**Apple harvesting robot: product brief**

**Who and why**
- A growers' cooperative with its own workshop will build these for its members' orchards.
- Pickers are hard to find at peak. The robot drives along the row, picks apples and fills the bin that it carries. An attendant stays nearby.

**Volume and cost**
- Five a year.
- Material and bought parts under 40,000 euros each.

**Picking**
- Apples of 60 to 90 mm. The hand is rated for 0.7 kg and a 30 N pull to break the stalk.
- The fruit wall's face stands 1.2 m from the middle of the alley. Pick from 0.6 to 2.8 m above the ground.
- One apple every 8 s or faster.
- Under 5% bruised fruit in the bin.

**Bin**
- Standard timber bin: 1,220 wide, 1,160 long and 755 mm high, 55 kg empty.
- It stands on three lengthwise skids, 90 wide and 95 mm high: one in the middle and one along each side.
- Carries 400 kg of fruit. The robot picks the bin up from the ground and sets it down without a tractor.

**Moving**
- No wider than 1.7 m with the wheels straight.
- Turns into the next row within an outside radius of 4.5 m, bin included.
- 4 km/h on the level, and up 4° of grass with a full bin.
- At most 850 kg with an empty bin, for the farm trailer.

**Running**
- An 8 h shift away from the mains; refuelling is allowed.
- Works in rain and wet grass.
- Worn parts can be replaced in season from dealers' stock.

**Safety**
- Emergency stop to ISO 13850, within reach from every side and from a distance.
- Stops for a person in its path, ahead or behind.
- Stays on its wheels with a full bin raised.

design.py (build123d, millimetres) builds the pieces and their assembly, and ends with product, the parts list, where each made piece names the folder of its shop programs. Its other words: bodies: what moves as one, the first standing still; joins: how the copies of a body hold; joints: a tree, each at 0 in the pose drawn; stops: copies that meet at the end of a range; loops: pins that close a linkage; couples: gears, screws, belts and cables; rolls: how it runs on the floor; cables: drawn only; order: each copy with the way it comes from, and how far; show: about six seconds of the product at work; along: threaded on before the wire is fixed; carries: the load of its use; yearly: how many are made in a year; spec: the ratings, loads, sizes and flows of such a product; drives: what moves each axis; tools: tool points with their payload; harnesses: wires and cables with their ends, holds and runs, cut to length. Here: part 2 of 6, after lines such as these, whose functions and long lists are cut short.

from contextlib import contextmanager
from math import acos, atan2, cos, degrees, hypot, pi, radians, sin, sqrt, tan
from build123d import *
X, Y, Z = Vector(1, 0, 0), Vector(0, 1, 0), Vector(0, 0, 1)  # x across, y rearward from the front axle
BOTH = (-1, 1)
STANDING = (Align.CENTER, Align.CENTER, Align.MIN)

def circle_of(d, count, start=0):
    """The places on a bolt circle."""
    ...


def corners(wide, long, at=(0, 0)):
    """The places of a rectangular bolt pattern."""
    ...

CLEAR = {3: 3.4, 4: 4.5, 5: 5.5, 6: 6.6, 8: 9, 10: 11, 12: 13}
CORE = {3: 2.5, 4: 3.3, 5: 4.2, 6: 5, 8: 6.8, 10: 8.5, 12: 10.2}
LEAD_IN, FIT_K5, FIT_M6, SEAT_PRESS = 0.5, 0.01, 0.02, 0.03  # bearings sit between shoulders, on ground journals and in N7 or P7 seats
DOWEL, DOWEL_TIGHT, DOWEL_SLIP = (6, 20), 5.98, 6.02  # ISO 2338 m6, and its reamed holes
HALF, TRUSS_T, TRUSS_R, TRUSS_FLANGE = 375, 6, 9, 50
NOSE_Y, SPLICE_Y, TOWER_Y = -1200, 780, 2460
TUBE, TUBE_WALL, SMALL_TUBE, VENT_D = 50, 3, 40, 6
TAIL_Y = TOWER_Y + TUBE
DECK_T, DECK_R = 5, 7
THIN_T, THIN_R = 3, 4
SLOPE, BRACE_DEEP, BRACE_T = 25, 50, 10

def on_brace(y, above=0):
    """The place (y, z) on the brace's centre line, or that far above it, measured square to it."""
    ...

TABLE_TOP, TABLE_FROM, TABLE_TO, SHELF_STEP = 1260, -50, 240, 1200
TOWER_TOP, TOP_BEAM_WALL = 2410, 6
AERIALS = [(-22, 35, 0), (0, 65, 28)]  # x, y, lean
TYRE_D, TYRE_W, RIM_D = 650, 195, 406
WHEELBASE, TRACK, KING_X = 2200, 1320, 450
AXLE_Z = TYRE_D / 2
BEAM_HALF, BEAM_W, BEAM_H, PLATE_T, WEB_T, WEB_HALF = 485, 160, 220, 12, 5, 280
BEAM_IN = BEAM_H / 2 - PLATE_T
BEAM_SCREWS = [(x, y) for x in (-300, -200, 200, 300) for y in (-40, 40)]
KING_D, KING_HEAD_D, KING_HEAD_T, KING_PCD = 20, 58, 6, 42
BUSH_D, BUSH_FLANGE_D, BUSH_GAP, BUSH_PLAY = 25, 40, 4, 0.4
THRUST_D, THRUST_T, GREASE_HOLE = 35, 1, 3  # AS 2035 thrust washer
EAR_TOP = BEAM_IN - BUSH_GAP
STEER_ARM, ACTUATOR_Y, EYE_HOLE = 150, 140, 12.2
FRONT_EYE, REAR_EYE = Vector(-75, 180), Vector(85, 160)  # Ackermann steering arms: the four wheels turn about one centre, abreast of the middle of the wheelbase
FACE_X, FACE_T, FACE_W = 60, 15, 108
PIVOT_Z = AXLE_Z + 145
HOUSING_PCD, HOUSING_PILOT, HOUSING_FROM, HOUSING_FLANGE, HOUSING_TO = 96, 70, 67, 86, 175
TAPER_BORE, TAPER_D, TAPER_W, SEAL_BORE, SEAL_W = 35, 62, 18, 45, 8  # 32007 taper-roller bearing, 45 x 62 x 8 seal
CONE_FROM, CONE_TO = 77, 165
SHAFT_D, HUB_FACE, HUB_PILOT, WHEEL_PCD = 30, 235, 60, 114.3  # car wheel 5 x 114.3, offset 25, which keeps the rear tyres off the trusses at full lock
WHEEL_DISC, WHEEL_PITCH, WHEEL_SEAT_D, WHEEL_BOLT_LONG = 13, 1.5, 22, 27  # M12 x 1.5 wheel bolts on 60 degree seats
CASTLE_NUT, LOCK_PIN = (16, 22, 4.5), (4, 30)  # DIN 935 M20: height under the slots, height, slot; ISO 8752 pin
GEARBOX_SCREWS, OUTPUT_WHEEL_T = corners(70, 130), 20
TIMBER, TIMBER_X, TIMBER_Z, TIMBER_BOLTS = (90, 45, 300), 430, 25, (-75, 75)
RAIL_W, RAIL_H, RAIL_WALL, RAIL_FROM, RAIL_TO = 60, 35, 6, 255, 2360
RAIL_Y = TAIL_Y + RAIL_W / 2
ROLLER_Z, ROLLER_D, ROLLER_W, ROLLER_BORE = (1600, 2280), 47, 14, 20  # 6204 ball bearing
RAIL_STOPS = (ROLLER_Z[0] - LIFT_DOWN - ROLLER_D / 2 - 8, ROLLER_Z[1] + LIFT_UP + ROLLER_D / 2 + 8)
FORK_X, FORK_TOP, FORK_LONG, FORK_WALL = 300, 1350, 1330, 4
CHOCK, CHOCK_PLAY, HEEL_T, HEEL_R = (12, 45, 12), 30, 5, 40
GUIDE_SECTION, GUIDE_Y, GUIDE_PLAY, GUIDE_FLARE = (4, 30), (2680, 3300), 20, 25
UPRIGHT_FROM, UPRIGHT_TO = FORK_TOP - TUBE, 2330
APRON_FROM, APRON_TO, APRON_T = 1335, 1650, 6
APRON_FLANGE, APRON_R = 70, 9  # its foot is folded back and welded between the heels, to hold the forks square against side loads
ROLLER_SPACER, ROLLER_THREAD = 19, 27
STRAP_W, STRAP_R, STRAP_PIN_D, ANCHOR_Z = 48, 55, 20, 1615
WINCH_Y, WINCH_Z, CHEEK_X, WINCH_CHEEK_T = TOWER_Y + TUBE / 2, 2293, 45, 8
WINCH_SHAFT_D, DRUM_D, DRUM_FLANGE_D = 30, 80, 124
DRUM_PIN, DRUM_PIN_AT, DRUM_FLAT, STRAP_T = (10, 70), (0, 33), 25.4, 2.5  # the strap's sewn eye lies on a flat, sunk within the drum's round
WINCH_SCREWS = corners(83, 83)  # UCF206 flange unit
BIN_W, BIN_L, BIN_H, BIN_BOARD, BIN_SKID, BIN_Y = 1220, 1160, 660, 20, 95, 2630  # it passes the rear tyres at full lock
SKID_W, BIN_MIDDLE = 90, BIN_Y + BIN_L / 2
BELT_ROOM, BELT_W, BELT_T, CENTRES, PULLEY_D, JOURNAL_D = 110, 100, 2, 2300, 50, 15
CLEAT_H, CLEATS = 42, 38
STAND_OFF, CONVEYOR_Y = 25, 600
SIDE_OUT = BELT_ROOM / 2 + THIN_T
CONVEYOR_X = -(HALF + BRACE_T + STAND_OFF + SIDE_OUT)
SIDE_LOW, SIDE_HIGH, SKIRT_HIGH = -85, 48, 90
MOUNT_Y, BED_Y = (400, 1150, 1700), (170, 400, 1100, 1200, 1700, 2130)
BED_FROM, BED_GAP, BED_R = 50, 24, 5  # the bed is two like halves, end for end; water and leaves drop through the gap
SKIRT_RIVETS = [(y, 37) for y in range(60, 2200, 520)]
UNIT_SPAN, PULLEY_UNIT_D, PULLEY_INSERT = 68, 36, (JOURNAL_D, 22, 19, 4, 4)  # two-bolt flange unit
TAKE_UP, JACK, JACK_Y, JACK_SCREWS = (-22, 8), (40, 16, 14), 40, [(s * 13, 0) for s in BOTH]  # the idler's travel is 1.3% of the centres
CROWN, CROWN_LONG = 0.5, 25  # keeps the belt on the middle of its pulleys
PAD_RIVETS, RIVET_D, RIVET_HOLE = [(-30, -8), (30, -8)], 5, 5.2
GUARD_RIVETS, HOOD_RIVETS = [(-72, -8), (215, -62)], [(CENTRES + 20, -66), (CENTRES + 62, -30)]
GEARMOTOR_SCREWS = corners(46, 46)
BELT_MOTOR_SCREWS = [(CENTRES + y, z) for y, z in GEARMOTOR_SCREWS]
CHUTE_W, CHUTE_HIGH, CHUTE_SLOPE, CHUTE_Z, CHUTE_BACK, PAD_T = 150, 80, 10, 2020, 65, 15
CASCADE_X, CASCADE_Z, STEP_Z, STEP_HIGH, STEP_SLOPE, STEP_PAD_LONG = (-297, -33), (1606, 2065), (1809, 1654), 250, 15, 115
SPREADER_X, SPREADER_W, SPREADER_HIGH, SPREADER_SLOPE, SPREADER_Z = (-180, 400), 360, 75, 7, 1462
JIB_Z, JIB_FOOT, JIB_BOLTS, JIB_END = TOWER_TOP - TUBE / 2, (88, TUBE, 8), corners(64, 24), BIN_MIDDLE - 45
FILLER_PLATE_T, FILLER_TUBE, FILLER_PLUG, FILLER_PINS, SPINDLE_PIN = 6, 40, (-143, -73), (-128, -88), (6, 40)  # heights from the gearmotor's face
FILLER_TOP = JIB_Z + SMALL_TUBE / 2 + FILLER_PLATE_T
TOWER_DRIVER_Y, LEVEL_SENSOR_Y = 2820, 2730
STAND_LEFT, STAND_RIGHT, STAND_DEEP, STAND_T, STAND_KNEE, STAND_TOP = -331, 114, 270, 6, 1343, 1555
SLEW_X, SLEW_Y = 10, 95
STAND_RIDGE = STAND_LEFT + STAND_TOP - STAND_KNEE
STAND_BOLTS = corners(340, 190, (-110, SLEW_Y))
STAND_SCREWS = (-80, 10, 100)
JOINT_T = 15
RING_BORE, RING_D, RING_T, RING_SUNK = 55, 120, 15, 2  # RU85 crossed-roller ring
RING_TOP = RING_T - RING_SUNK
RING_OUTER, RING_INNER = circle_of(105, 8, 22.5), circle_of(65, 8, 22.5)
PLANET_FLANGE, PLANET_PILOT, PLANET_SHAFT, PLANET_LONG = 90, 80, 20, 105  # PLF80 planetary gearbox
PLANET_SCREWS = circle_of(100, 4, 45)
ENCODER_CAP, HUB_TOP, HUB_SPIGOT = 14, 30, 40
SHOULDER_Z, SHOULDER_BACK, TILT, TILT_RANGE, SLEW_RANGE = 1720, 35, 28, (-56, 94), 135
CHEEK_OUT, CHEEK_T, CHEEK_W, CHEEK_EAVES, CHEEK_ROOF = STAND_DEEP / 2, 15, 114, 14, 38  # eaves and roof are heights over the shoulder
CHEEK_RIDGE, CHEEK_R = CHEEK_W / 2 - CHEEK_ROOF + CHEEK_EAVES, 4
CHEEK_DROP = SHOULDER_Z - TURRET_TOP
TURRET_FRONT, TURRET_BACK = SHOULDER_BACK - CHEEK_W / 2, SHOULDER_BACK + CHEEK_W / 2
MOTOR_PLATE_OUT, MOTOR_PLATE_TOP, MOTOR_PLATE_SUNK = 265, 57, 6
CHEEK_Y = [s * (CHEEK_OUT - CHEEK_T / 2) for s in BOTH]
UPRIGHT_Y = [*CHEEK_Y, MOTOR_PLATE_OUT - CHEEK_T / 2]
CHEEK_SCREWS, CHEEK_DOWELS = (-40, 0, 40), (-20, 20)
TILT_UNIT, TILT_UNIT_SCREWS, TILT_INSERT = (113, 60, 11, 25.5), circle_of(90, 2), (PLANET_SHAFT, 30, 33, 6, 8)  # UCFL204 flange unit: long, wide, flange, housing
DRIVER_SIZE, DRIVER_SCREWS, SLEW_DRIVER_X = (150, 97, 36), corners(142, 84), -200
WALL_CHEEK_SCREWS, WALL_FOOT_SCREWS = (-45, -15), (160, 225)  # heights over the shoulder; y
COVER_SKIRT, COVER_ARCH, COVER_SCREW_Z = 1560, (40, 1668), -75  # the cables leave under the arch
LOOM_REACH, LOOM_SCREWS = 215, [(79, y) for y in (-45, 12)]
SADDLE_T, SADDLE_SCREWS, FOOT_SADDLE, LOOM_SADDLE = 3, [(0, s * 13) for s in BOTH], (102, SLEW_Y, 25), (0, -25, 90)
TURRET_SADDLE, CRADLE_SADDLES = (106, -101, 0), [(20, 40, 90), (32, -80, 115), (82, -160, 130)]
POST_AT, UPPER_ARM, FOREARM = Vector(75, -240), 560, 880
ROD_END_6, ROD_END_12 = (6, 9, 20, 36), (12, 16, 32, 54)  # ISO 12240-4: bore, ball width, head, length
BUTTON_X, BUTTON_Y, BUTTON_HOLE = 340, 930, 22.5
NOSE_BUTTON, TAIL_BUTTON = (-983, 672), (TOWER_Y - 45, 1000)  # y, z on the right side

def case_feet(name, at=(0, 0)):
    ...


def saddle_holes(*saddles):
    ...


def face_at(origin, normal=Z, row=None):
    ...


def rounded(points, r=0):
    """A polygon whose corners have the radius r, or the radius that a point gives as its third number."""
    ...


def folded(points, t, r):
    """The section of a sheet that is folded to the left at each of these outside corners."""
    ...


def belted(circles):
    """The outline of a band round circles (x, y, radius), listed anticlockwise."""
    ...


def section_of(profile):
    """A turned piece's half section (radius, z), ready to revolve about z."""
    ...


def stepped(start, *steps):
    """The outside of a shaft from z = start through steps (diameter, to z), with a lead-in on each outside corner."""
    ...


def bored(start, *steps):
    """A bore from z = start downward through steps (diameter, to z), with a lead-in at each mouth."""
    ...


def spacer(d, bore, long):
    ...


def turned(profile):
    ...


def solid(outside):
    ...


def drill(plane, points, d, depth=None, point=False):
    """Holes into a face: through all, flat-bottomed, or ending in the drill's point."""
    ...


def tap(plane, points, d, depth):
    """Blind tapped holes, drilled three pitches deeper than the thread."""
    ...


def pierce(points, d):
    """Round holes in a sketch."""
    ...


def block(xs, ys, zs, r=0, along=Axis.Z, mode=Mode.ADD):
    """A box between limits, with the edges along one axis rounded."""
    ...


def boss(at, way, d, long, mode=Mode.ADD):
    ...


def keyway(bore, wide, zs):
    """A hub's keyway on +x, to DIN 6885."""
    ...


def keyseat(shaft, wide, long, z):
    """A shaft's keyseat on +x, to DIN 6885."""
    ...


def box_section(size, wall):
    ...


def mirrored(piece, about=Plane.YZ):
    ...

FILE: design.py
def make_aerial_plate():
    with BuildPart() as part:
        with BuildSketch():
            add(rounded([(-115, -20), (20, -20), (20, 85), (-115, 85)], 6))
            pierce([(x, y) for x, y, lean in AERIALS], CLEAR[6])
        extrude(amount=THIN_T)
    return part.part


def make_button_tab():
    y, z = TAIL_BUTTON
    with BuildPart() as part:
        with BuildSketch(Plane.YZ):
            add(rounded([(TOWER_Y, z - 25), (TOWER_Y, z + 25), (y - 25, z + 25, 15), (y - 25, z - 25, 15)]))
            pierce([TAIL_BUTTON], BUTTON_HOLE)
        extrude(amount=-TRUSS_T)
    return part.part


# ---------------------------------------------------------------- axles, steering and wheels


def make_axle_plate():
    with BuildPart() as part:
        with BuildSketch():
            RectangleRounded(2 * BEAM_HALF, BEAM_W, 10)
            for s in BOTH:
                pierce([(s * KING_X, 0)], KING_D)
                pierce([(s * KING_X + x, y) for x, y in circle_of(KING_PCD, 2, 90)], 6)
            pierce(BEAM_SCREWS, 10)
            SlotOverall(330, 80, mode=Mode.SUBTRACT)
            pierce([(s * x, 0) for s in BOTH for x in (250, 365)], 70)
        extrude(amount=PLATE_T)
    return part.part


def axle_web(end):
    """A web of the axle beam, from the outline of its right-hand end."""
    with BuildPart() as part:
        with BuildSketch(Plane.XZ):
            add(rounded(end + [(-x, z, r) for x, z, r in end[::-1]]))
            with Locations(*corners(96, 56, (0, -10))):
                SlotOverall(40, 10, rotation=90, mode=Mode.SUBTRACT)
            with Locations((0, -66), (0, 46)):
                SlotOverall(40, 10, mode=Mode.SUBTRACT)
        extrude(amount=WEB_T / 2, both=True)
    return part.part


def make_axle_web():
    return axle_web([(WEB_HALF, -BEAM_IN, 0), (WEB_HALF, BEAM_IN, 0)])


def make_forked_web():
    tip = TIMBER_X + 25
    with BuildPart() as part:
        add(axle_web([(tip, -BEAM_IN, 0), (tip, -55, 5), (390, -55, 10), (WEB_HALF + 60, 0, 10), (390, 55, 10), (tip, 55, 5), (tip, BEAM_IN, 0)]))
        drill(Plane.XZ, [(s * TIMBER_X, z) for s in BOTH for z in TIMBER_BOLTS], CLEAR[10])
    return part.part


def make_pivot_lug():
    drop = PIVOT_Z - AXLE_Z - BEAM_H / 2
    with BuildPart() as part:
        with BuildSketch():
            add(rounded([(-60, -drop), (60, -drop), (20, 30, 25), (-20, 30, 25)]))
            pierce([(0, 0)], BUSH_D)
        extrude(amount=PLATE_T)
    return part.part


def make_actuator_lug():
    with BuildPart() as part:
        with BuildSketch():
            add(rounded([(-40, BEAM_W / 2), (40, BEAM_W / 2), (14, ACTUATOR_Y + 18, 14), (-14, ACTUATOR_Y + 18, 14)]))
            pierce([(0, ACTUATOR_Y)], EYE_HOLE)
        extrude(amount=PLATE_T)
    return part.part


def knuckle_ear(eye, throat=22, heel=-30):
    """An ear round the kingpin, drawn out into an arm that ends in this eye."""
    tip, side = eye + eye.normalized() * 18, eye.normalized().cross(Z) * 17
    with BuildPart() as part:
        with BuildSketch():
            add(rounded([(FACE_X, -50), (FACE_X, 50), (throat, 50, 10), *[(p.X, p.Y, 14) for p in (tip + side, tip - side)], (heel, -30, 25)]))
            pierce([(0, 0)], BUSH_D)
            pierce([eye], EYE_HOLE)
        extrude(amount=PLATE_T)
    return part.part


def make_knuckle_ear():  # the upper one, with the actuator's arm
    return knuckle_ear(Y * STEER_ARM)


def make_front_steering_arm():
    return knuckle_ear(FRONT_EYE)


def make_rear_steering_arm():
    return knuckle_ear(REAR_EYE, 40, -48)


def make_knuckle_plate():
    with BuildPart() as part:
        with BuildSketch():
            RectangleRounded(FACE_W, 2 * EAR_TOP, 3)
            pierce([(0, 0)], HOUSING_PILOT + 0.4)
            pierce(circle_of(HOUSING_PCD, 4, 45), 10)
            pierce(GEARBOX_SCREWS, CLEAR[8])
        extrude(amount=FACE_T)
    return part.part


KINGPIN = solid(stepped(-2 * PLATE_T - BUSH_GAP, (KING_D - 0.06, 0), (KING_HEAD_D, KING_HEAD_T)))
BUSH_FLANGE_T = BUSH_GAP - BUSH_PLAY - THRUST_T
BUSH = stepped(-PLATE_T, (BUSH_D + 0.08, 0), (BUSH_FLANGE_D, BUSH_FLANGE_T)) + bored(BUSH_FLANGE_T, (KING_D + 0.06, -PLATE_T))


def make_kingpin():  # greased through its middle
    head, journal = Plane.XY.offset(KING_HEAD_T), -1.5 * PLATE_T - BUSH_GAP
    with BuildPart() as part:
        revolve(section_of(KINGPIN), Axis.Z)
        drill(Plane.XY, circle_of(KING_PCD, 2), CLEAR[6])
        drill(head, [(0, 0)], CORE[6], KING_HEAD_T - journal + 2, point=True)
        drill(head, [(0, 0)], 6, 8)
        drill(Plane.YZ, [(0, journal)], GREASE_HOLE)
    return part.part


def make_grease_nipple():  # DIN 71412 A
    with BuildPart() as part:
        revolve(section_of(solid([(3, -5.5), (3, 3), (2.2, 4.5), (3.25, 6.5), (2, 9.5)])), Axis.Z)
        extrude(hexagon(7), 3)
    return part.part


def make_bush():  # its bore closes to size as it is pressed in
    return turned(BUSH)


HUB_HOUSING = stepped(HOUSING_FROM, (HOUSING_PILOT, FACE_X + FACE_T), (116, HOUSING_FLANGE), (74, HOUSING_TO)) + bored(
    HOUSING_TO, (TAPER_D - SEAT_PRESS, CONE_TO - TAPER_W), (55, CONE_FROM + TAPER_W), (TAPER_D - SEAT_PRESS, HOUSING_FROM)
)
HUB_END, SHAFT_END, DRIVE_END = HUB_FACE + 10, HUB_FACE + 40, -40
WHEEL_HUB = stepped(CONE_TO, (SEAL_BORE, HOUSING_TO + 3), (54, HUB_FACE - 12), (142, HUB_FACE), (HUB_PILOT - 0.1, HUB_END)) + bored(HUB_END, (SHAFT_D, CONE_TO))
SPINDLE = [(SEAL_BORE, CONE_FROM), (TAPER_BORE + FIT_M6, CONE_TO - 1), (SHAFT_D - 0.03, HUB_END - 5), (20, SHAFT_END)]
FRONT_SHAFT, REAR_SHAFT = solid(stepped(FACE_X + 1, *SPINDLE)), solid(stepped(DRIVE_END, (SHAFT_D - 0.03, FACE_X + 1), *SPINDLE))
WHEEL_KEY, HUB_KEY_Z, DRIVE_KEY_Z = (8, 63), 202, 10
CONE_SPACER = spacer(43, TAPER_BORE + 0.3, CONE_TO - CONE_FROM - 2 * TAPER_W)
HUB_NUT_Z = HUB_END + 3
LOCK_PIN_Z = HUB_NUT_Z + CASTLE_NUT[0] + 3


def make_cone_spacer():  # faced to its hub for 0.05 of end play, so that the nut clamps hub and cones at 200 N m and leaves the rollers free
    return turned(CONE_SPACER)


def make_hub_housing():
    with BuildPart() as part:
        revolve(section_of(HUB_HOUSING), Axis.Z)
        drill(Plane.XY, circle_of(HOUSING_PCD, 4, 45), CLEAR[10])
    return part.part


def make_wheel_hub():
    with BuildPart() as part:
        revolve(section_of(WHEEL_HUB), Axis.Z)
        drill(Plane.XY, circle_of(WHEEL_PCD, 5), 12)
        keyway(SHAFT_D, WHEEL_KEY[0], (CONE_TO, HUB_END))
    return part.part


def make_front_shaft():
    with BuildPart() as part:
        revolve(section_of(FRONT_SHAFT), Axis.Z)
        keyseat(SHAFT_D, *WHEEL_KEY, HUB_KEY_Z)
        drill(Plane.XZ, [(0, LOCK_PIN_Z)], LOCK_PIN[0])
    return part.part


def make_rear_shaft():
    with BuildPart() as part:
        revolve(section_of(REAR_SHAFT), Axis.Z)
        for z in (HUB_KEY_Z, DRIVE_KEY_Z):
            keyseat(SHAFT_D, *WHEEL_KEY, z)
        drill(Plane.XZ, [(0, LOCK_PIN_Z)], LOCK_PIN[0])
    return part.part


def ring(bore, d, wide):
    with BuildPart() as part:
        Cylinder(d / 2, wide, align=STANDING)
        Hole(bore / 2)
    return part.part


def make_taper_cone():
    return turned([(TAPER_BORE / 2, 0), (27.5, 0), (24, TAPER_W), (TAPER_BORE / 2, TAPER_W)])


def make_taper_cup():
    return turned([(27.53, 0), (TAPER_D / 2, 0), (TAPER_D / 2, TAPER_W), (24.03, TAPER_W)])


def make_hub_seal():
    return turned([(SEAL_BORE / 2, 0), (TAPER_D / 2, 0), (TAPER_D / 2, SEAL_W), (29, SEAL_W), (29, 2), (24.5, 2), (24.5, 6), (SEAL_BORE / 2, 6)])


def make_tyre():
    r, bead, w = TYRE_D / 2, RIM_D / 2, TYRE_W / 2
    grooves = [p for z in (-48, -17, 17, 48) for p in ((r, z - 4), (r - 7, z - 3), (r - 7, z + 3), (r, z + 4))]
    outside = [(bead, 16 - w), (bead + 16, 16 - w), (bead + 50, -w - 3, 60), (r, 8 - w, 26)]
    inside = [(bead, 28 - w), (bead + 55, 10 - w, 40), (r - 16, 18 - w, 20)]
    flip = lambda points: [(p[0], -p[1], *p[2:]) for p in points]
    with BuildPart() as part:
        revolve(section_of(outside + grooves + flip(outside)[::-1] + flip(inside) + inside[::-1]), Axis.Z)
        with PolarLocations(r, 40, 4.5), Locations((0, 0, 80), (0, 0, -80)):
            Box(14, 6, 44, mode=Mode.SUBTRACT)  # shoulder sipes
    return part.part


def make_rim():
    bead, w, face = RIM_D / 2, TYRE_W / 2 - 16, KING_X + HUB_FACE - TRACK / 2
    barrel = [(bead, -w), (bead + 15, -w), (bead + 15, -w - 8), (bead - 7, -w - 8), (bead - 7, w + 8), (bead + 15, w + 8), (bead + 15, w), (bead, w)]
    with BuildPart() as part:
        revolve(section_of(barrel), Axis.Z)
        revolve(section_of([(HUB_PILOT / 2, face), (86, face), (86, face + 34), (76, face + 34), (74, face + WHEEL_DISC), (HUB_PILOT / 2, face + WHEEL_DISC)]), Axis.Z)
        spoke = extrude(section_of([(80, face + 6), (bead - 4, w - 18), (bead - 4, w + 4), (80, face + 32)]), 9, both=True, mode=Mode.PRIVATE)
        for start in (25, 47):
            with PolarLocations(0, 5, start):
                add(spoke)
        with Locations(Plane.XY.offset(face + WHEEL_DISC)), Locations(*circle_of(WHEEL_PCD, 5)):
            CounterSinkHole(7, WHEEL_SEAT_D / 2, WHEEL_DISC + 1, 60)
    return part.part


def make_wheel_bolt():
    r = WHEEL_SEAT_D / 2
    with BuildPart() as part:
        revolve(section_of(solid([(6, -WHEEL_BOLT_LONG), (6, (6 - r) / tan(radians(30))), (r, 0), (r, 3)])), Axis.Z)
        extrude(hexagon(17), 18)
    return part.part


def make_timber_block():
    with BuildPart() as part:
        Box(*TIMBER)
        drill(Plane.XZ, [(0, z - TIMBER_Z) for z in TIMBER_BOLTS], CLEAR[10])
    return part.part


def eye(size):
    """The head of a rod end, round its ball."""
    bore, wide, head, long = size
    Cylinder(head / 2, 0.75 * wide)
    Sphere(0.32 * head + 0.02 + bore / 12, mode=Mode.SUBTRACT)


def make_rod_end(size):
    bore, wide, head, long = size
    with BuildPart() as part:
        boss((0.42 * head, 0, 0), X, bore - 1, 0.2 * head)
        boss((0.6 * head, 0, 0), X, bore, long - 0.6 * head)
        eye(size)
    return part.part


def make_ball(size):
    bore, wide, head, long = size
    with BuildPart() as part:
        Sphere(0.32 * head + bore / 12)
        Box(head, head, wide, mode=Mode.INTERSECT)
        Hole(bore / 2 + 0.02)
    return part.part


UPPER_ROD, FORE_ROD = (10, 6, UPPER_ARM, 22), (10, 6, FOREARM, 22)  # diameter, thread, centres, set back
TIE_ROD, REAR_TIE_ROD = [(18, 12, 2 * (KING_X + at.X), 32) for at in (FRONT_EYE, REAR_EYE)]


def tapped_rod(d, thread, centres, back):
    with BuildPart() as part:
        with BuildSketch(Plane.YZ.offset(back)):
            Circle(d / 2)
            Circle(int(CORE[thread]) / 2, mode=Mode.SUBTRACT)
        extrude(amount=centres - 2 * back)
        for at, way in ((back, -X), (centres - back, X)):
            drill(face_at((at, 0, 0), way), [(0, 0)], thread, 2 * thread + 6)
    return part.part


def make_tie_rod():
    return tapped_rod(*TIE_ROD)


def make_rear_tie_rod():
    return tapped_rod(*REAR_TIE_ROD)


def make_actuator_body():
    with BuildPart() as part:
        block((12, 50), (-9, 9), (-6, 6))
        eye(ROD_END_12)
        block((45, 105), (-28, 28), (-98, 22), 20, Axis.X)
        boss((105, 0, 0), X, 42, 225)
        boss((105, 0, -66), X, 56, 130)
        boss((110, 0, 0), X, 25.1, 220, Mode.SUBTRACT)
        sockets("Actuator body")
    return part.part


def make_actuator_rod():
    with BuildPart() as part:
        block((12, 42), (-9, 9), (-6, 6))
        eye(ROD_END_12)
        boss((40, 0, 0), X, 25, 210)
    return part.part


def gear_room(at, hub, wheel):
    """The bore and the chamber in a gear case for its hollow output shaft and gear wheel."""
    with Locations(at):
        Hole(hub / 2 + 0.05, 200)
        Cylinder(wheel / 2 + 1, OUTPUT_WHEEL_T + 0.1, mode=Mode.SUBTRACT)


def hollow_output(bore, hub, zs, wheel, wheel_z, key):
    with BuildPart() as part:
        boss((0, 0, zs[0]), Z, hub, zs[1] - zs[0])
        boss((0, 0, wheel_z - OUTPUT_WHEEL_T / 2), Z, wheel, OUTPUT_WHEEL_T)
        drill(Plane.XY, [(0, 0)], bore)
        keyway(bore, key, zs)
    return part.part


def make_wheel_gearbox():
    with BuildPart() as part:
        block((-45, FACE_X - 12), (-85, 60), (-72, 72), 30, Axis.X)
        block((FACE_X - 12, FACE_X), (-50, 50), (-75, 75), 10, Axis.X)
        for z in (-42, -14, 14, 42):
            block((-50, -45), (-70, 45), (z - 2, z + 2))
        boss((-52, 0, 0), X, 70, 10)
        gear_room(Plane.YZ, 45, 90)
        drill(Plane.YZ.offset(FACE_X), GEARBOX_SCREWS, 8, 12)
    return part.part


def make_wheel_gearbox_output():
    return hollow_output(SHAFT_D, 45, (-52, FACE_X), 90, 0, WHEEL_KEY[0])


def make_wheel_motor():
    with BuildPart() as part:
        revolve(section_of([(0, 0), (80, 0), (80, 12, 2), (54, 12), (54, 190), (48, 190), (48, 255, 10), (0, 255)]), Axis.Z)
        for x, y in circle_of(134, 4, 45):
            boss((x, y, 12), Z, 13, 8)
        block((-16, 16), (45, 90), (22, 50), 4)
        sockets("Wheel motor")
    return part.part


# ---------------------------------------------------------------- bin lift


def make_lift_rail():
    with BuildPart() as part:
        with BuildSketch(Plane.XY.offset(RAIL_FROM)):
            Rectangle(RAIL_W, RAIL_H, align=(Align.CENTER, Align.MIN))
            with Locations((0, RAIL_WALL)):
                Rectangle(RAIL_W - 2 * RAIL_WALL, RAIL_H, align=(Align.CENTER, Align.MIN), mode=Mode.SUBTRACT)
        extrude(amount=RAIL_TO - RAIL_FROM)
        drill(Plane.XZ, [(0, z) for z in RAIL_STOPS], CLEAR[10])
    return part.part


def make_rail_lug():
    with BuildPart() as part:
        with BuildSketch(Plane.YZ):
            add(rounded([(-20, -25), (75, -25), (75, 25), (-20, 25)], 6))
            pierce([(0, 0)], CLEAR[10])
        extrude(amount=TRUSS_T / 2, both=True)
    return part.part


def make_carriage_upright():
    with BuildPart() as part:
        extrude(Plane.XY.offset(UPRIGHT_FROM) * box_section(TUBE, FORK_WALL), UPRIGHT_TO - UPRIGHT_FROM)
        drill(Plane.YZ, [(0, z) for z in ROLLER_Z], ROLLER_BORE)
        drill(Plane.XZ.offset(TUBE / 2), [(0, z) for z in (1375, 1530, *range(1720, 1980, 60))], 10, FORK_WALL)
    return part.part


FORK_TIP = -45  # bevelled on top, to lead under the bin


def make_fork():
    with BuildPart() as part:
        extrude(Plane.XZ * box_section(TUBE, FORK_WALL), -FORK_LONG - TUBE)
        split(bisect_by=face_at((0, FORK_LONG, 0), (-Y).rotate(Axis.X, -FORK_TIP)))
    return part.part


def make_fork_chock():  # its ramp slides under the bin's floor, and its steep face keeps the bin on
    thick, long, high = CHOCK
    with BuildPart() as part:
        with BuildSketch(Plane.YZ):
            add(rounded([(0, 0), (long, 0), (long, 1.5), (12, high, 4), (2, high, 2)]))
        extrude(amount=thick / 2, both=True)
    return part.part


def make_fork_heel():  # one on each side joins fork and upright, and stops the bin short of the rails
    low, middle, front, stop = FORK_TOP - TUBE, FORK_TOP - TUBE / 2, RAIL_Y - 10, BIN_Y - 1
    tongue = [(BIN_Y + 200, low), (BIN_Y + 400, middle - 6, 3), (BIN_Y + 400, middle + 6, 3), (BIN_Y + 200, FORK_TOP)]
    throat = [(BIN_Y - HEEL_R, FORK_TOP, HEEL_R), (BIN_Y - HEEL_R, FORK_TOP + HEEL_R + 15, 30)]
    horn = [(stop, FORK_TOP + 95, 5), (stop, FORK_TOP + 130, 10), (RAIL_Y + TUBE / 2, FORK_TOP + 170)]
    with BuildPart() as part:
        with BuildSketch(Plane.YZ):
            add(rounded([(front, low), *tongue, *throat, *horn, (front, FORK_TOP + 170, 8)]))
        extrude(amount=HEEL_T / 2, both=True)
    return part.part


def make_bin_guide():  # flares out from a fork to the bin's outer skid, and so centres the bin
    (t, high), side, out = GUIDE_SECTION, FORK_X + TUBE / 2, BIN_W / 2 - SKID_W - GUIDE_PLAY
    toe = side + t * cos(radians(GUIDE_FLARE))
    with BuildPart() as part:
        with BuildSketch():
            add(folded([(side + HEEL_T, GUIDE_Y[0]), *[(out, y) for y in GUIDE_Y], (toe, GUIDE_Y[1] + (out - toe) / tan(radians(GUIDE_FLARE)))], t, 8))
        extrude(amount=high / 2, both=True)
    return part.part


def make_carriage_apron():
    half = FORK_X - TUBE / 2
    between, relief = half - HEEL_T, APRON_FROM + APRON_T + APRON_R + 3
    side = [(between, APRON_FROM), (between, relief, 3), (half, relief + HEEL_T), (half, APRON_TO)]
    with BuildPart() as part:
        with BuildSketch(Plane.YZ):
            add(folded([(0, APRON_TO), (0, APRON_FROM), (APRON_FLANGE, APRON_FROM)], APRON_T, APRON_R))
        extrude(amount=half, both=True)
        with BuildSketch(Plane.XZ):
            add(rounded(side + [(-x, *rest) for x, *rest in side[::-1]]))
            for s in BOTH:
                add(rounded([(s * 258, APRON_FROM + 40), (s * 50, APRON_FROM + 40), (s * 258, APRON_TO - 70)], 16), mode=Mode.SUBTRACT)
                add(rounded([(s * 232, APRON_TO - 40), (s * 45, APRON_FROM + 92), (s * 45, APRON_TO - 40)], 16), mode=Mode.SUBTRACT)
            pierce(corners(36, 36, (0, APRON_FROM + 40)), CLEAR[8])
        extrude(amount=-APRON_FLANGE, mode=Mode.INTERSECT)
        chamfer(part.edges().filter_by(Axis.Z).group_by(Axis.Y)[-1], 2)  # leads the heels in
    return part.part


APRON_Y, STRAP_Y = RAIL_Y - TUBE / 2, WINCH_Y + STRAP_R + 2


def make_strap_lug():
    root = APRON_Y + APRON_T - STRAP_Y
    with BuildPart() as part:
        with BuildSketch(Plane.YZ):
            add(rounded([(root, -60), (20, -15, 15), (20, 25, 15), (root, 25)]))
            pierce([(0, 0)], CLEAR[12])
        extrude(amount=APRON_T / 2, both=True)
    return part.part


ROLLER_GRIP = ROLLER_W + ROLLER_SPACER + TUBE
ROLLER_PIN = solid(stepped(-ROLLER_GRIP - ROLLER_THREAD, (ROLLER_BORE, -ROLLER_W), (ROLLER_BORE + FIT_K5, 0), (27, 4.5)))
ROLLER_SLEEVE = spacer(28, ROLLER_BORE + 0.5, ROLLER_SPACER)


def make_roller_pin():  # its head guides the carriage sideways
    return turned(ROLLER_PIN)


def make_roller_sleeve():
    return turned(ROLLER_SLEEVE)


def make_winch_cheek():
    top = TOWER_TOP - TUBE - WINCH_Z
    with BuildPart() as part:
        with BuildSketch(Plane.YZ):
            horn = [(TUBE / 2 + 0.3, top, 0), (TUBE / 2 + 0.3, top + 40, 0), (40, top + 40, 5), (60, top - 10, 20), (60, -60, 20)]
            add(rounded(horn + [(-y, z, r) for y, z, r in horn[::-1]]))
            pierce([(0, 0)], WINCH_SHAFT_D + 20)
            pierce(WINCH_SCREWS, CLEAR[10])
        extrude(amount=WINCH_CHEEK_T / 2, both=True)
    return part.part


DRUM_IN, DRUM_OUT, SET_SCREW_Z = STRAP_W / 2 + 2, STRAP_W / 2 + 13, STRAP_W / 2 + 7.5
WINCH_DRUM = stepped(-DRUM_OUT, (DRUM_FLANGE_D, -DRUM_IN), (DRUM_D, DRUM_IN), (DRUM_FLANGE_D, DRUM_OUT)) + bored(DRUM_OUT, (WINCH_SHAFT_D, -DRUM_OUT))
WINCH_SHAFT, WINCH_KEY_Z = solid(stepped(-95, (WINCH_SHAFT_D - 0.03, 150))), (0, 110)
STRAP_SLEEVE = spacer(STRAP_PIN_D, 12.5, 2 * DRUM_IN)
DRUM_PIN_SEAT = DRUM_PIN[0] - 0.02


def make_strap_sleeve():  # the strap's sewn eye lies round it
    return turned(STRAP_SLEEVE)


def make_winch_drum():
    with BuildPart() as part:
        revolve(section_of(WINCH_DRUM), Axis.Z)
        keyway(WINCH_SHAFT_D, WHEEL_KEY[0], (-DRUM_OUT, DRUM_OUT))
        block((-DRUM_D / 2, DRUM_D / 2), (DRUM_FLAT, DRUM_D / 2 + 1), (-DRUM_IN, DRUM_IN), mode=Mode.SUBTRACT)
        drill(Plane.XY, [DRUM_PIN_AT], DRUM_PIN_SEAT)
        rim = face_at((-DRUM_FLANGE_D / 2, 0, SET_SCREW_Z), -X)
        drill(rim, [(0, 0)], 6, DRUM_FLANGE_D / 2)
        drill(rim, [(0, 0)], CLEAR[6], 27, point=True)
    return part.part


def make_winch_shaft():
    with BuildPart() as part:
        revolve(section_of(WINCH_SHAFT), Axis.Z)
        for z in WINCH_KEY_Z:
            keyseat(WINCH_SHAFT_D, *WHEEL_KEY, z)
    return part.part


def make_strap_roll():  # two turns stay on the drum when the bin stands on the ground
    with BuildPart() as part:
        add(ring(DRUM_D, 2 * STRAP_R, STRAP_W))
        boss(DRUM_PIN_AT, Z, DRUM_PIN[0] + 2 * STRAP_T, STRAP_W)
        drill(Plane.XY, [DRUM_PIN_AT], DRUM_PIN[0] + 0.1)
    return part.part


def make_winch_bearing():
    with BuildPart() as part:
        block((-54, 54), (-54, 54), (0, 13), 12)
        Cylinder(40, 31, align=STANDING)
        drill(Plane.XY, [(0, 0)], 45.1)
        drill(Plane.XY, WINCH_SCREWS, 12)
    return part.part


def make_insert(bore, d, long, screw, screw_long):  # the turning part of a flange bearing unit
    with BuildPart() as part:
        add(ring(bore, d, long))
        boss((0, 0, long - screw / 2 - 1), -X, screw, d, Mode.SUBTRACT)
    return part.part


def make_winch_gearmotor():  # x rearward, y up, z along the drum's axis
    with BuildPart() as part:
        block((-58, 58), (-58, 58), (0, 112), 16)
        boss((58, -58, 56), -X, 70, 130)
        boss((-72, -58, 56), -X, 104, 10)
        boss((-82, -58, 56), -X, 86, 150)
        gear_room(Plane.XY.offset(56), 45, 90)
        drill(Plane.XY.reverse(), WINCH_SCREWS, 10, 16)
        sockets("Winch gearmotor")
    return part.part


def make_winch_gearmotor_output():
    return hollow_output(WINCH_SHAFT_D, 45, (0, 112), 90, 56, WHEEL_KEY[0])


def make_bin():
    w, long, boards = BIN_W / 2, BIN_L / 2, 4
    with BuildPart() as part:
        Box(BIN_W, BIN_L, BIN_H, align=STANDING)
        block((BIN_BOARD - w, w - BIN_BOARD), (BIN_BOARD - long, long - BIN_BOARD), (BIN_BOARD, BIN_H), mode=Mode.SUBTRACT)
        with BuildSketch(*[Plane.XY.offset(BIN_BOARD + k * (BIN_H - BIN_BOARD) / boards) for k in range(boards)]):
            Rectangle(BIN_W, BIN_L)
            Rectangle(BIN_W - 20, BIN_L - 20, mode=Mode.SUBTRACT)
        extrude(amount=5, mode=Mode.SUBTRACT)  # joints between the boards
        with BuildSketch():
            for x, y in corners(BIN_W - 2 * BIN_BOARD, BIN_L - 2 * BIN_BOARD):
                add(rounded([(x, y), (0.88 * x, y), (x, 0.88 * y)]))
        extrude(amount=BIN_H)  # corner posts
        for x in (SKID_W / 2 - w, 0, w - SKID_W / 2):
            block((x - SKID_W / 2, x + SKID_W / 2), (-long, long), (-BIN_SKID, 0))
        nails = [(s * (w - 50), BIN_BOARD + (k + 0.5) * (BIN_H - BIN_BOARD) / (2 * boards)) for s in BOTH for k in range(2 * boards)]
        for y in (-long, long - 2):
            drill(Plane.XZ.offset(-y), nails, 9, 2)  # sunk nail heads
    return part.part


# ---------------------------------------------------------------- conveyor

CONVEYOR = Pos(CONVEYOR_X, *on_brace(CONVEYOR_Y)) * Rot(SLOPE, 0, 0)
GUARD_T, GUARD_R, GUARD_FRONT = 2, 2, -104
HOOD_BACK, HOOD_LOW, SLEEVE_LONG, SLEEVE_T = 190, -235, 50, 1
SLEEVE_BOLTS = [(y, HOOD_LOW + 20) for y in (95, 160)]


def upright(points, y0=0):
    """Places on the conveyor's side as seen from level ground, from the pulley at y0."""
    return [tuple(Vector(y - y0, z).rotate(Axis.Z, SLOPE))[:2] for y, z in points]


def make_conveyor_side():
    outline = [(-85, SIDE_HIGH), (-116, -19), (25, SIDE_LOW), (CENTRES + 40, SIDE_LOW), (CENTRES + 80, -40), (CENTRES + 80, SIDE_HIGH)]
    with BuildPart() as part:
        with BuildSketch(Plane.YZ):
            add(rounded(outline, 8))
            pierce([(y, 0) for y in sorted({*BED_Y, *MOUNT_Y})], CLEAR[8])
            pierce(BELT_MOTOR_SCREWS, CLEAR[5])
            pierce(SKIRT_RIVETS + GUARD_RIVETS + HOOD_RIVETS, RIVET_HOLE)
            pierce([(CENTRES, 0)], JOURNAL_D + 7)
            pierce([(CENTRES, s * UNIT_SPAN / 2) for s in BOTH], CLEAR[5])
            pierce([(JACK_Y, z) for z, y in JACK_SCREWS], CLEAR[5])
            for z, wide in ((0, JOURNAL_D + 7), *[(s * UNIT_SPAN / 2, CLEAR[5]) for s in BOTH]):
                with Locations((sum(TAKE_UP) / 2, z)):
                    SlotCenterToCenter(TAKE_UP[1] - TAKE_UP[0], wide, mode=Mode.SUBTRACT)
        extrude(amount=THIN_T / 2, both=True)
    return part.part


def make_jack_block():  # its screw pushes an idler bearing along the slots, to tension and track the belt
    with BuildPart() as part:
        Box(*JACK)
        drill(Plane.XY, JACK_SCREWS, 5)
        drill(Plane.XZ, [(0, 0)], 6)
    return part.part


def make_slider_bed():
    half, top = BELT_ROOM / 2, PULLEY_D / 2 - 0.5
    with BuildPart() as part:
        with BuildSketch(Plane.XZ.offset(-BED_FROM)):
            add(folded([(half, -14), (half, top), (-half, top), (-half, -14)], GUARD_T, BED_R))
        extrude(amount=BED_FROM - (CENTRES - BED_GAP) / 2)
        drill(Plane.YZ, [(y, 0) for y in sorted({min(y, CENTRES - y) for y in BED_Y})], CLEAR[8])
    return part.part


def make_skirt():
    with BuildPart() as part:
        with BuildSketch(Plane.YZ):
            add(rounded([(-84, 50), (28, 50), (28, 26), (CENTRES - 130, 26), (CENTRES - 130, SKIRT_HIGH), (-66, SKIRT_HIGH)], 4))
            pierce(SKIRT_RIVETS, RIVET_HOLE)
        extrude(amount=THIN_T / 2, both=True)
    return part.part


def make_foot_guard_left():
    out = SIDE_OUT + GUARD_T
    wing = [(GUARD_FRONT, 4), (GUARD_FRONT, -80), (160, -80, 20), (245, 30, 10), (215, 55, 10), (145, -56, 15), (-40, -56, 10), (-40, 4, 5)]
    with BuildPart() as part:
        with BuildSketch(Plane.XY.offset(-80)):
            add(folded([(-out, 250), (-out, GUARD_FRONT), (-0.5, GUARD_FRONT)], GUARD_T, GUARD_R))
        extrude(amount=140)
        with BuildSketch(Plane.YZ):
            add(rounded(wing))
            pierce(upright(GUARD_RIVETS), RIVET_HOLE)
        extrude(amount=out, both=True, mode=Mode.INTERSECT)
        drill(Plane.XZ, PAD_RIVETS, RIVET_HOLE)
    return part.part


def make_foot_guard_right():
    return mirrored(make_foot_guard_left())


def make_catch_pad():
    with BuildPart() as part:
        with BuildSketch(Plane.XZ):
            add(rounded([(-61, -20), (61, -20), (61, 56), (-61, 56)], 6))
            pierce(PAD_RIVETS, RIVET_HOLE)
        extrude(amount=THIN_T)
    return part.part


def make_foot_brush():  # the cleats comb through its bristles, which keep small fruit from falling past the idler
    half = BELT_ROOM / 2 - 3
    with BuildPart() as part:
        block((-half, half), (0, GUARD_T), (-18, 10))
        block((-half, half), (0, 12), (2, 10))
        extrude(Plane.YZ * rounded([(12, 3), (71, -4), (71, 2), (12, 9)]), half, both=True)
        drill(Plane.XZ, PAD_RIVETS, RIVET_HOLE)
    return part.part


def make_outlet_hood_left():
    out = SIDE_OUT + GUARD_T
    wing = [(HOOD_BACK, HOOD_LOW), (HOOD_BACK, 20), (55, 20, 8), (20, -60, 20), (20, -150, 40), (60, HOOD_LOW, 10)]
    with BuildPart() as part:
        with BuildSketch(Plane.XY.offset(HOOD_LOW)):
            add(folded([(-0.5, HOOD_BACK), (-out, HOOD_BACK), (-out, 0)], GUARD_T, GUARD_R))
        extrude(amount=20 - HOOD_LOW)
        with BuildSketch(Plane.YZ):
            add(rounded(wing))
            pierce(upright(HOOD_RIVETS, CENTRES), RIVET_HOLE)
            pierce(SLEEVE_BOLTS, CLEAR[5])
        extrude(amount=out, both=True, mode=Mode.INTERSECT)
    return part.part


def make_outlet_hood_right():
    return mirrored(make_outlet_hood_left())


SLEEVE_FRONT, SLEEVE_BACK, SLEEVE_TOP = 70, HOOD_BACK - 4, HOOD_LOW + 40

def make_fall_sleeve():  # leads the fruit from the hood into the chute
    w, front, back = SIDE_OUT, SLEEVE_FRONT, SLEEVE_BACK
    with BuildPart() as part:
        with BuildSketch(Plane.XY.offset(SLEEVE_TOP)):
            add(folded([(0.5, front), (w, front), (w, back), (-w, back), (-w, front), (-0.5, front)], SLEEVE_T, 10))
        extrude(amount=-SLEEVE_LONG)
        drill(Plane.YZ, SLEEVE_BOLTS, CLEAR[5])
    return part.part


PULLEY_HALF, BELT_KEY, BELT_KEY_Z = BELT_ROOM / 2 - 4, (5, 25), 88
JOURNAL_END = SIDE_OUT + PULLEY_INSERT[2] + 1


def crowned(end):
    """A pulley with its journals, of which the right one ends here."""
    journal, rim = (JOURNAL_D - 0.03) / 2, PULLEY_D / 2
    half = lambda to: [(rim, PULLEY_HALF - CROWN_LONG), (rim - CROWN, PULLEY_HALF - LEAD_IN), (rim - CROWN - LEAD_IN, PULLEY_HALF),
                       (journal, PULLEY_HALF), (journal, to - LEAD_IN), (journal - LEAD_IN, to)]
    return solid([(r, -z) for r, z in half(JOURNAL_END)[::-1]] + half(end))


IDLER_PULLEY, DRIVE_PULLEY = crowned(JOURNAL_END), crowned(SIDE_OUT + 46)
CONVEYOR_SPACER = spacer(25, CLEAR[8], STAND_OFF)


def make_idler_pulley():
    return turned(IDLER_PULLEY)


def make_drive_pulley():
    with BuildPart() as part:
        revolve(section_of(DRIVE_PULLEY), Axis.Z)
        keyseat(JOURNAL_D, *BELT_KEY, BELT_KEY_Z)
    return part.part


def make_conveyor_spacer():
    return turned(CONVEYOR_SPACER)


def make_belt():
    r, pitch = PULLEY_D / 2 + BELT_T, 2 * CENTRES / CLEATS
    with BuildPart() as part:
        with BuildSketch(Plane.YZ):
            add(belted([(0, 0, r), (CENTRES, 0, r)]))
            add(belted([(0, 0, r - BELT_T), (CENTRES, 0, r - BELT_T)]), mode=Mode.SUBTRACT)
        extrude(amount=BELT_W / 2, both=True)
        with BuildSketch(*[Plane.XZ.offset(-(k + 0.5) * pitch) for k in range(CLEATS // 2)]):
            for s in BOTH:
                add(rounded([(-44, s * r), (44, s * r), (30, s * (r + CLEAT_H)), (-30, s * (r + CLEAT_H))]))
        extrude(amount=2, both=True)
    return part.part


def make_pulley_bearing():
    with BuildPart() as part:
        extrude(belted([(0, -UNIT_SPAN / 2, 7), (0, 0, PULLEY_UNIT_D / 2), (0, UNIT_SPAN / 2, 7), (0, 0, PULLEY_UNIT_D / 2)]), 6)
        Cylinder(PULLEY_UNIT_D / 2, 13, align=STANDING)
        drill(Plane.XY, [(0, 0)], 22.1)
        drill(Plane.XY, circle_of(UNIT_SPAN, 2, 90), CLEAR[5])
    return part.part


def make_belt_gearmotor():  # x up the slope, z along the pulley's axis
    with BuildPart() as part:
        block((-32, 32), (-32, 32), (0, 52), 8)
        boss((32, -34, 28), -X, 36, 66)
        boss((-34, -34, 28), -X, 50, 95)
        gear_room(Plane.XY.offset(28), 25, 46)
        drill(Plane.XY.reverse(), GEARMOTOR_SCREWS, 5, 10)
        sockets("Belt gearmotor")
    return part.part


def make_belt_gearmotor_output():
    return hollow_output(JOURNAL_D, 25, (0, 50), 46, 28, BELT_KEY[0])


# ---------------------------------------------------------------- bin filler
# Fruit rolls down the chute, steps down the cascade and leaves the turning spreader at 1 m/s at most, on a circle of 400 round the bin's middle.
# Nothing squeezes it, and it lands only on pads of skinned viscoelastic polyurethane foam, 90 kg/m3, 20 kPa at 25%.

CHUTE_RUN = Vector(-CONVEYOR_X, BIN_MIDDLE - CONVEYOR_Y - CENTRES * cos(radians(SLOPE)) - (SLEEVE_FRONT + SLEEVE_BACK) / 2)
CHUTE_FROM, CHUTE_OUT, STEP_REACH = -CHUTE_RUN.length - CHUTE_BACK, CHUTE_W / 2 + GUARD_T, (CASCADE_X[1] - CASCADE_X[0]) / 2
CHUTE_LONG = round((sum(CASCADE_X) / 2 - CHUTE_FROM) / cos(radians(CHUTE_SLOPE)))
FILLER_KEY_Z, FILLER_NUT_Z, FILLER_THREAD = BELT_KEY_Z - SIDE_OUT, 50, 20
FILLER_SHAFT = solid(stepped(FILLER_PLUG[0], (FILLER_TUBE - 2 * TUBE_WALL - 0.3, FILLER_PLUG[1]), (JOURNAL_D - 0.03, FILLER_NUT_Z), (12, FILLER_NUT_Z + FILLER_THREAD)))


def make_jib():
    with BuildPart() as part:
        extrude(Plane.XZ.offset(-JIB_END) * box_section(SMALL_TUBE, TUBE_WALL), JIB_END - TAIL_Y - JIB_FOOT[2])
        drill(Plane.XY, case_feet("Tower driver", (0, TOWER_DRIVER_Y)), CLEAR[5])
        drill(Plane.YZ, [(y, z) for z, y in case_feet("Level sensor", (0, LEVEL_SENSOR_Y))], CLEAR[5])
    return part.part


def make_jib_foot():
    with BuildPart() as part:
        with BuildSketch(Plane.XZ):
            RectangleRounded(*JIB_FOOT[:2], 4)
            pierce(JIB_BOLTS, CLEAR[8])
        extrude(amount=-JIB_FOOT[2])
    return part.part


def make_filler_plate():  # one over the jib takes the gearmotor, one under it the bearing
    with BuildPart() as part:
        with BuildSketch():
            add(rounded([(-36, -170), (36, -170), (46, -30), (46, 40), (-46, 40), (-46, -30)], 8))
            pierce([(0, 0)], JOURNAL_D + 7)
            pierce(GEARMOTOR_SCREWS + circle_of(UNIT_SPAN, 2), CLEAR[5])
        extrude(amount=-FILLER_PLATE_T)
    return part.part


def make_cascade_post():
    with BuildPart() as part:
        extrude(Plane.XY.offset(STEP_Z[0]) * box_section(SMALL_TUBE, TUBE_WALL), JIB_Z - SMALL_TUBE / 2 - FILLER_PLATE_T - STEP_Z[0])
    return part.part


def make_cascade_side():
    with BuildPart() as part:
        block((CASCADE_X[0] - 6, CASCADE_X[1] + 6), (-GUARD_T / 2, GUARD_T / 2), CASCADE_Z, 6, Axis.Y)
    return part.part


def make_cascade_step():
    with BuildPart() as part:
        with BuildSketch(Plane.XZ):
            add(folded([(0, STEP_HIGH), (0, 0), (STEP_REACH, -STEP_REACH * tan(radians(STEP_SLOPE)))], GUARD_T, THIN_R))
        extrude(amount=CHUTE_OUT, both=True)
    return part.part


def make_chute():  # a flared flap shuts its upper end
    relief = 8
    with BuildPart() as part:
        with BuildSketch(Plane.YZ.offset(relief)):
            add(folded([(-CHUTE_OUT, CHUTE_HIGH), (-CHUTE_OUT, 0), (CHUTE_OUT, 0), (CHUTE_OUT, CHUTE_HIGH)], GUARD_T, GUARD_R))
        extrude(amount=CHUTE_LONG - relief)
        with BuildSketch(Plane.XZ):
            add(folded([(-30, 70), (0, 0), (relief, 0)], GUARD_T, GUARD_R))
        extrude(amount=CHUTE_OUT - relief, both=True)
    return part.part


def foam_pad(long):
    with BuildPart() as part:
        block((0, long), (GUARD_R - CHUTE_W / 2, CHUTE_W / 2 - GUARD_R), (0, PAD_T), 4)
    return part.part


def make_chute_pad():
    return foam_pad(CHUTE_LONG - GUARD_T - GUARD_R)


def make_step_pad():
    return foam_pad(STEP_PAD_LONG)


def make_filler_shaft():
    with BuildPart() as part:
        revolve(section_of(FILLER_SHAFT), Axis.Z)
        keyseat(JOURNAL_D, *BELT_KEY, FILLER_KEY_Z)
        drill(Plane.XZ, [(0, z) for z in FILLER_PINS], SPINDLE_PIN[0])
    return part.part


def make_spreader_spindle():
    top = FILLER_TOP + FILLER_PLUG[1]
    with BuildPart() as part:
        with BuildSketch(Plane.XY.offset(top)):
            Circle(FILLER_TUBE / 2)
            Circle(FILLER_TUBE / 2 - TUBE_WALL, mode=Mode.SUBTRACT)
        extrude(amount=SPREADER_Z - 10 - top)
        split(bisect_by=face_at(Z * SPREADER_Z, Z.rotate(Axis.Y, SPREADER_SLOPE)).offset(THIN_T))
        drill(Plane.XZ, [(0, FILLER_TOP + z) for z in FILLER_PINS], SPINDLE_PIN[0])
    return part.part


def make_spreader():  # a sloping tray, open at its low end
    (back, lip), half, bend = SPREADER_X, SPREADER_W / 2, THIN_T + THIN_R + 3
    with BuildPart() as part:
        with BuildSketch(Plane.YZ.offset(back + bend)):
            add(folded([(-half, SPREADER_HIGH), (-half, 0), (half, 0), (half, SPREADER_HIGH)], THIN_T, THIN_R))
        extrude(amount=lip - back - bend)
        chamfer(part.edges().filter_by(Axis.Y).group_by(Axis.Z)[-1].group_by(Axis.X)[-1], 50)
        with BuildSketch(Plane.XZ):
            add(folded([(back, SPREADER_HIGH), (back, 0), (back + bend, 0)], THIN_T, THIN_R))
        extrude(amount=half - bend, both=True)
        drill(Plane.XY, [(0, 0)], VENT_D)
    return part.part


def make_spreader_pad():  # it stands over the tray's lip
    edge = THIN_T + THIN_R
    with BuildPart() as part:
        block((SPREADER_X[0] + edge, SPREADER_X[1] + 10), (edge - SPREADER_W / 2, SPREADER_W / 2 - edge), (0, PAD_T), 6)
        drill(Plane.XY, [(0, 0)], FILLER_TUBE + 12)
    return part.part


# ---------------------------------------------------------------- arm stand, turret and cradle

STAND_FOOT, STAND_IN = TABLE_TOP + STAND_T, STAND_DEEP / 2 - STAND_T


def make_stand_side():
    outline = [(STAND_LEFT, STAND_FOOT), (STAND_RIGHT, STAND_FOOT), (STAND_RIGHT, STAND_TOP), (STAND_RIDGE, STAND_TOP), (STAND_LEFT, STAND_KNEE, 7)]
    with BuildPart() as part:
        with BuildSketch(Plane.XZ):
            add(rounded(outline))
            add(rounded([(-198, 1315), (64, 1315), (64, 1510), (-76, 1510), (-198, 1388)], 6), mode=Mode.SUBTRACT)
            pierce([(x, STAND_TOP - JOINT_T / 2) for x in STAND_SCREWS], CLEAR[6])
            pierce([(-280, z) for z in (1295, 1335, 1375)] + [(x, 1292) for x in (-80, 0, 40, 90)] + [(90, 1420), (-205, 1440), (-135, 1510)], 6)
        extrude(amount=STAND_T / 2, both=True)
    return part.part


def make_stand_foot():
    with BuildPart() as part:
        block((STAND_LEFT + 15, STAND_RIGHT + 8), (SLEW_Y - STAND_DEEP / 2 - 8, SLEW_Y + STAND_DEEP / 2 + 8), (0, STAND_T), 6)
        drill(Plane.XY, STAND_BOLTS, CLEAR[8])
        drill(Plane.XY, [(SLEW_DRIVER_X + x, SLEW_Y + y) for x, y in DRIVER_SCREWS] + saddle_holes(FOOT_SADDLE), 4)
    return part.part


def make_stand_cover():
    with BuildPart() as part:
        with BuildSketch(Plane.XZ):
            add(folded([(STAND_RIDGE, STAND_TOP), (STAND_LEFT, STAND_KNEE), (STAND_LEFT, STAND_FOOT + 4)], THIN_T, THIN_R))
        extrude(amount=STAND_IN, both=True)
        drill(face_at((STAND_LEFT, 0, STAND_KNEE), Z - X, X + Z), [(x, s * 95) for x in (50, 150, 250) for s in BOTH], 6, THIN_T)
        drill(Plane.YZ, [(s * 95, STAND_FOOT + 30) for s in BOTH], 6)
    return part.part


def joint_seat(top):
    """The seats and screw holes for a crossed-roller ring on a plate's top face and a planetary gearbox under it."""
    drill(top, [(0, 0)], RING_D, RING_SUNK)
    drill(top, [(0, 0)], PLANET_PILOT)
    drill(top, RING_OUTER, 5)
    drill(top, PLANET_SCREWS, CLEAR[6])
    drill(top, PLANET_SCREWS, 11, RING_SUNK + 7)


def make_slew_plate():
    with BuildPart() as part:
        block((-105, STAND_RIGHT - SLEW_X), (-STAND_IN, STAND_IN), (-JOINT_T, 0))
        joint_seat(Plane.XY)
        for s in BOTH:
            tap(face_at((0, s * STAND_IN, -JOINT_T / 2), Y * s, X), [(x - SLEW_X, 0) for x in STAND_SCREWS], 6, 16)
    return part.part


JOINT_KEY = (6, 28)
SLEW_HUB = stepped(-8, (RING_BORE - 0.03, RING_TOP), (78, HUB_TOP), (HUB_SPIGOT - 0.05, HUB_TOP + 5)) + bored(HUB_TOP + 5, (PLANET_SHAFT, -8))


def make_slew_hub():
    with BuildPart() as part:
        revolve(section_of(SLEW_HUB), Axis.Z)
        drill(Plane.XY, RING_INNER, CLEAR[5])
        keyway(PLANET_SHAFT, JOINT_KEY[0], (-8, HUB_TOP + 5))
    return part.part


def make_turret_plate():
    nose = [(TURRET_FRONT, 31, 7), (-38, 15, 10)]
    outline = [(TURRET_FRONT, -CHEEK_OUT), (TURRET_BACK, -CHEEK_OUT), (TURRET_BACK, MOTOR_PLATE_OUT), (TURRET_FRONT, MOTOR_PLATE_OUT)]
    with BuildPart() as part:
        with BuildSketch():
            add(rounded(outline + nose + [(x, -y, r) for x, y, r in nose[::-1]], 1))
            pierce([(0, 0)], HUB_SPIGOT)
            pierce(RING_INNER, CLEAR[5])
            pierce(LOOM_SCREWS, 5)
            for row, d in ((CHEEK_SCREWS, CLEAR[8]), (CHEEK_DOWELS, DOWEL_SLIP)):
                pierce([(SHOULDER_BACK + x, y) for x in row for y in UPRIGHT_Y], d)
        extrude(amount=JOINT_T)
        tap(face_at((TURRET_FRONT, 0, JOINT_T / 2), -X, Y), [(y, 0) for y in WALL_FOOT_SCREWS], 5, 11)
    return part.part


def make_loom_arm():  # swings the cable loop clear of the stand
    root, half, wing = 66, 22, TURRET_SADDLE[1] - 18
    with BuildPart() as part:
        with BuildSketch(Plane.XZ):
            add(folded([(LOOM_REACH, -42), (LOOM_REACH, DECK_T), (root, DECK_T)], DECK_T, DECK_R))
        extrude(amount=half, both=True)
        with BuildSketch():
            add(rounded([(root, -half), (root, wing, 4), (TURRET_SADDLE[0] + 14, wing, 8), (LOOM_REACH - 35, -half)]))
        extrude(amount=DECK_T)
        drill(Plane.XY, LOOM_SCREWS, CLEAR[5])
        drill(Plane.XY, saddle_holes(TURRET_SADDLE), 4)
        drill(Plane.YZ, saddle_holes(LOOM_SADDLE), 4)
    return part.part


def upright_foot():
    """The screw and dowel holes by which a plate stands on the turret."""
    foot = face_at((0, -CHEEK_DROP, CHEEK_T / 2), -Y, X)
    tap(foot, [(x, 0) for x in CHEEK_SCREWS], 8, 18)
    drill(foot, [(x, 0) for x in CHEEK_DOWELS], DOWEL_TIGHT, DOWEL[1] / 2 + 2, point=True)


# The cover's screws, each as a place on the cheek's outline and the way out of it
ROOF_SCREWS = [(Vector(s * (CHEEK_W / 2 + CHEEK_RIDGE), CHEEK_EAVES + CHEEK_ROOF) / 2, Vector(s, 1).normalized()) for s in BOTH]
SKIRT_SCREW = (Vector(CHEEK_W / 2, COVER_SCREW_Z), X)


def make_turret_cheek():
    side = [(CHEEK_W / 2, -CHEEK_DROP, 0), (CHEEK_W / 2, CHEEK_EAVES, CHEEK_R), (CHEEK_RIDGE, CHEEK_ROOF, CHEEK_R)]
    with BuildPart() as part:
        with BuildSketch():
            add(rounded(side + [(-x, y, r) for x, y, r in side[::-1]]))
            pierce([(0, 0)], TILT_INSERT[1] + 4)
            pierce(TILT_UNIT_SCREWS, 10)
        extrude(amount=CHEEK_T)
        upright_foot()
        for at, way in [(Vector(-CHEEK_W / 2, y), -X) for y in WALL_CHEEK_SCREWS] + [*ROOF_SCREWS, SKIRT_SCREW]:
            tap(face_at(at + Z * CHEEK_T / 2, way), [(0, 0)], 5, 11)
    return part.part


def make_motor_plate():  # z runs forward from the gearbox's face
    half = CHEEK_W / 2
    with BuildPart() as part:
        with BuildSketch():
            add(rounded([(-half, -CHEEK_DROP), (half, -CHEEK_DROP), (half, MOTOR_PLATE_TOP, 20), (-half, MOTOR_PLATE_TOP, 20)]))
            pierce([(0, 0)], PLANET_PILOT)
            pierce(PLANET_SCREWS, CLEAR[6])
        extrude(amount=CHEEK_T)
        drill(Plane.XY.offset(CHEEK_T), PLANET_SCREWS, 11, MOTOR_PLATE_SUNK)
        upright_foot()
    return part.part


def make_turret_cover():  # roof and back of the head, about the shoulder
    side, roof, mitre = CHEEK_W / 2 + GUARD_T, CHEEK_ROOF + GUARD_T, GUARD_T * tan(radians(22.5))
    ridge, eaves = CHEEK_RIDGE + mitre, CHEEK_EAVES + mitre
    with BuildPart() as part:
        with BuildSketch(Plane.XZ):
            add(folded([(side, COVER_SKIRT - SHOULDER_Z), (side, eaves), (ridge, roof), (-ridge, roof), (-side, eaves)], GUARD_T, GUARD_R))
        extrude(amount=CHEEK_OUT, both=True)
        block((0, side), (-STAND_DEEP, COVER_ARCH[0]), (STAND_TOP - SHOULDER_Z - 20, COVER_ARCH[1] - SHOULDER_Z), 12, Axis.X, Mode.SUBTRACT)
        for at in cover_seats():
            drill(Plane(at), [(0, 0)], CLEAR[5], GUARD_T)
    return part.part


def cover_seats():
    screws = [(at, way, y) for at, way in ROOF_SCREWS for y in CHEEK_Y] + [(*SKIRT_SCREW, CHEEK_Y[1])]
    return [Pos(0, y, 0) * Plane.XZ.location * face_at(at + way * GUARD_T, way).location for at, way, y in screws]


HOOD = face_at((STAND_RIDGE - SLEW_X, 0, STAND_TOP), Z - X, X + Z)  # about the slew axis
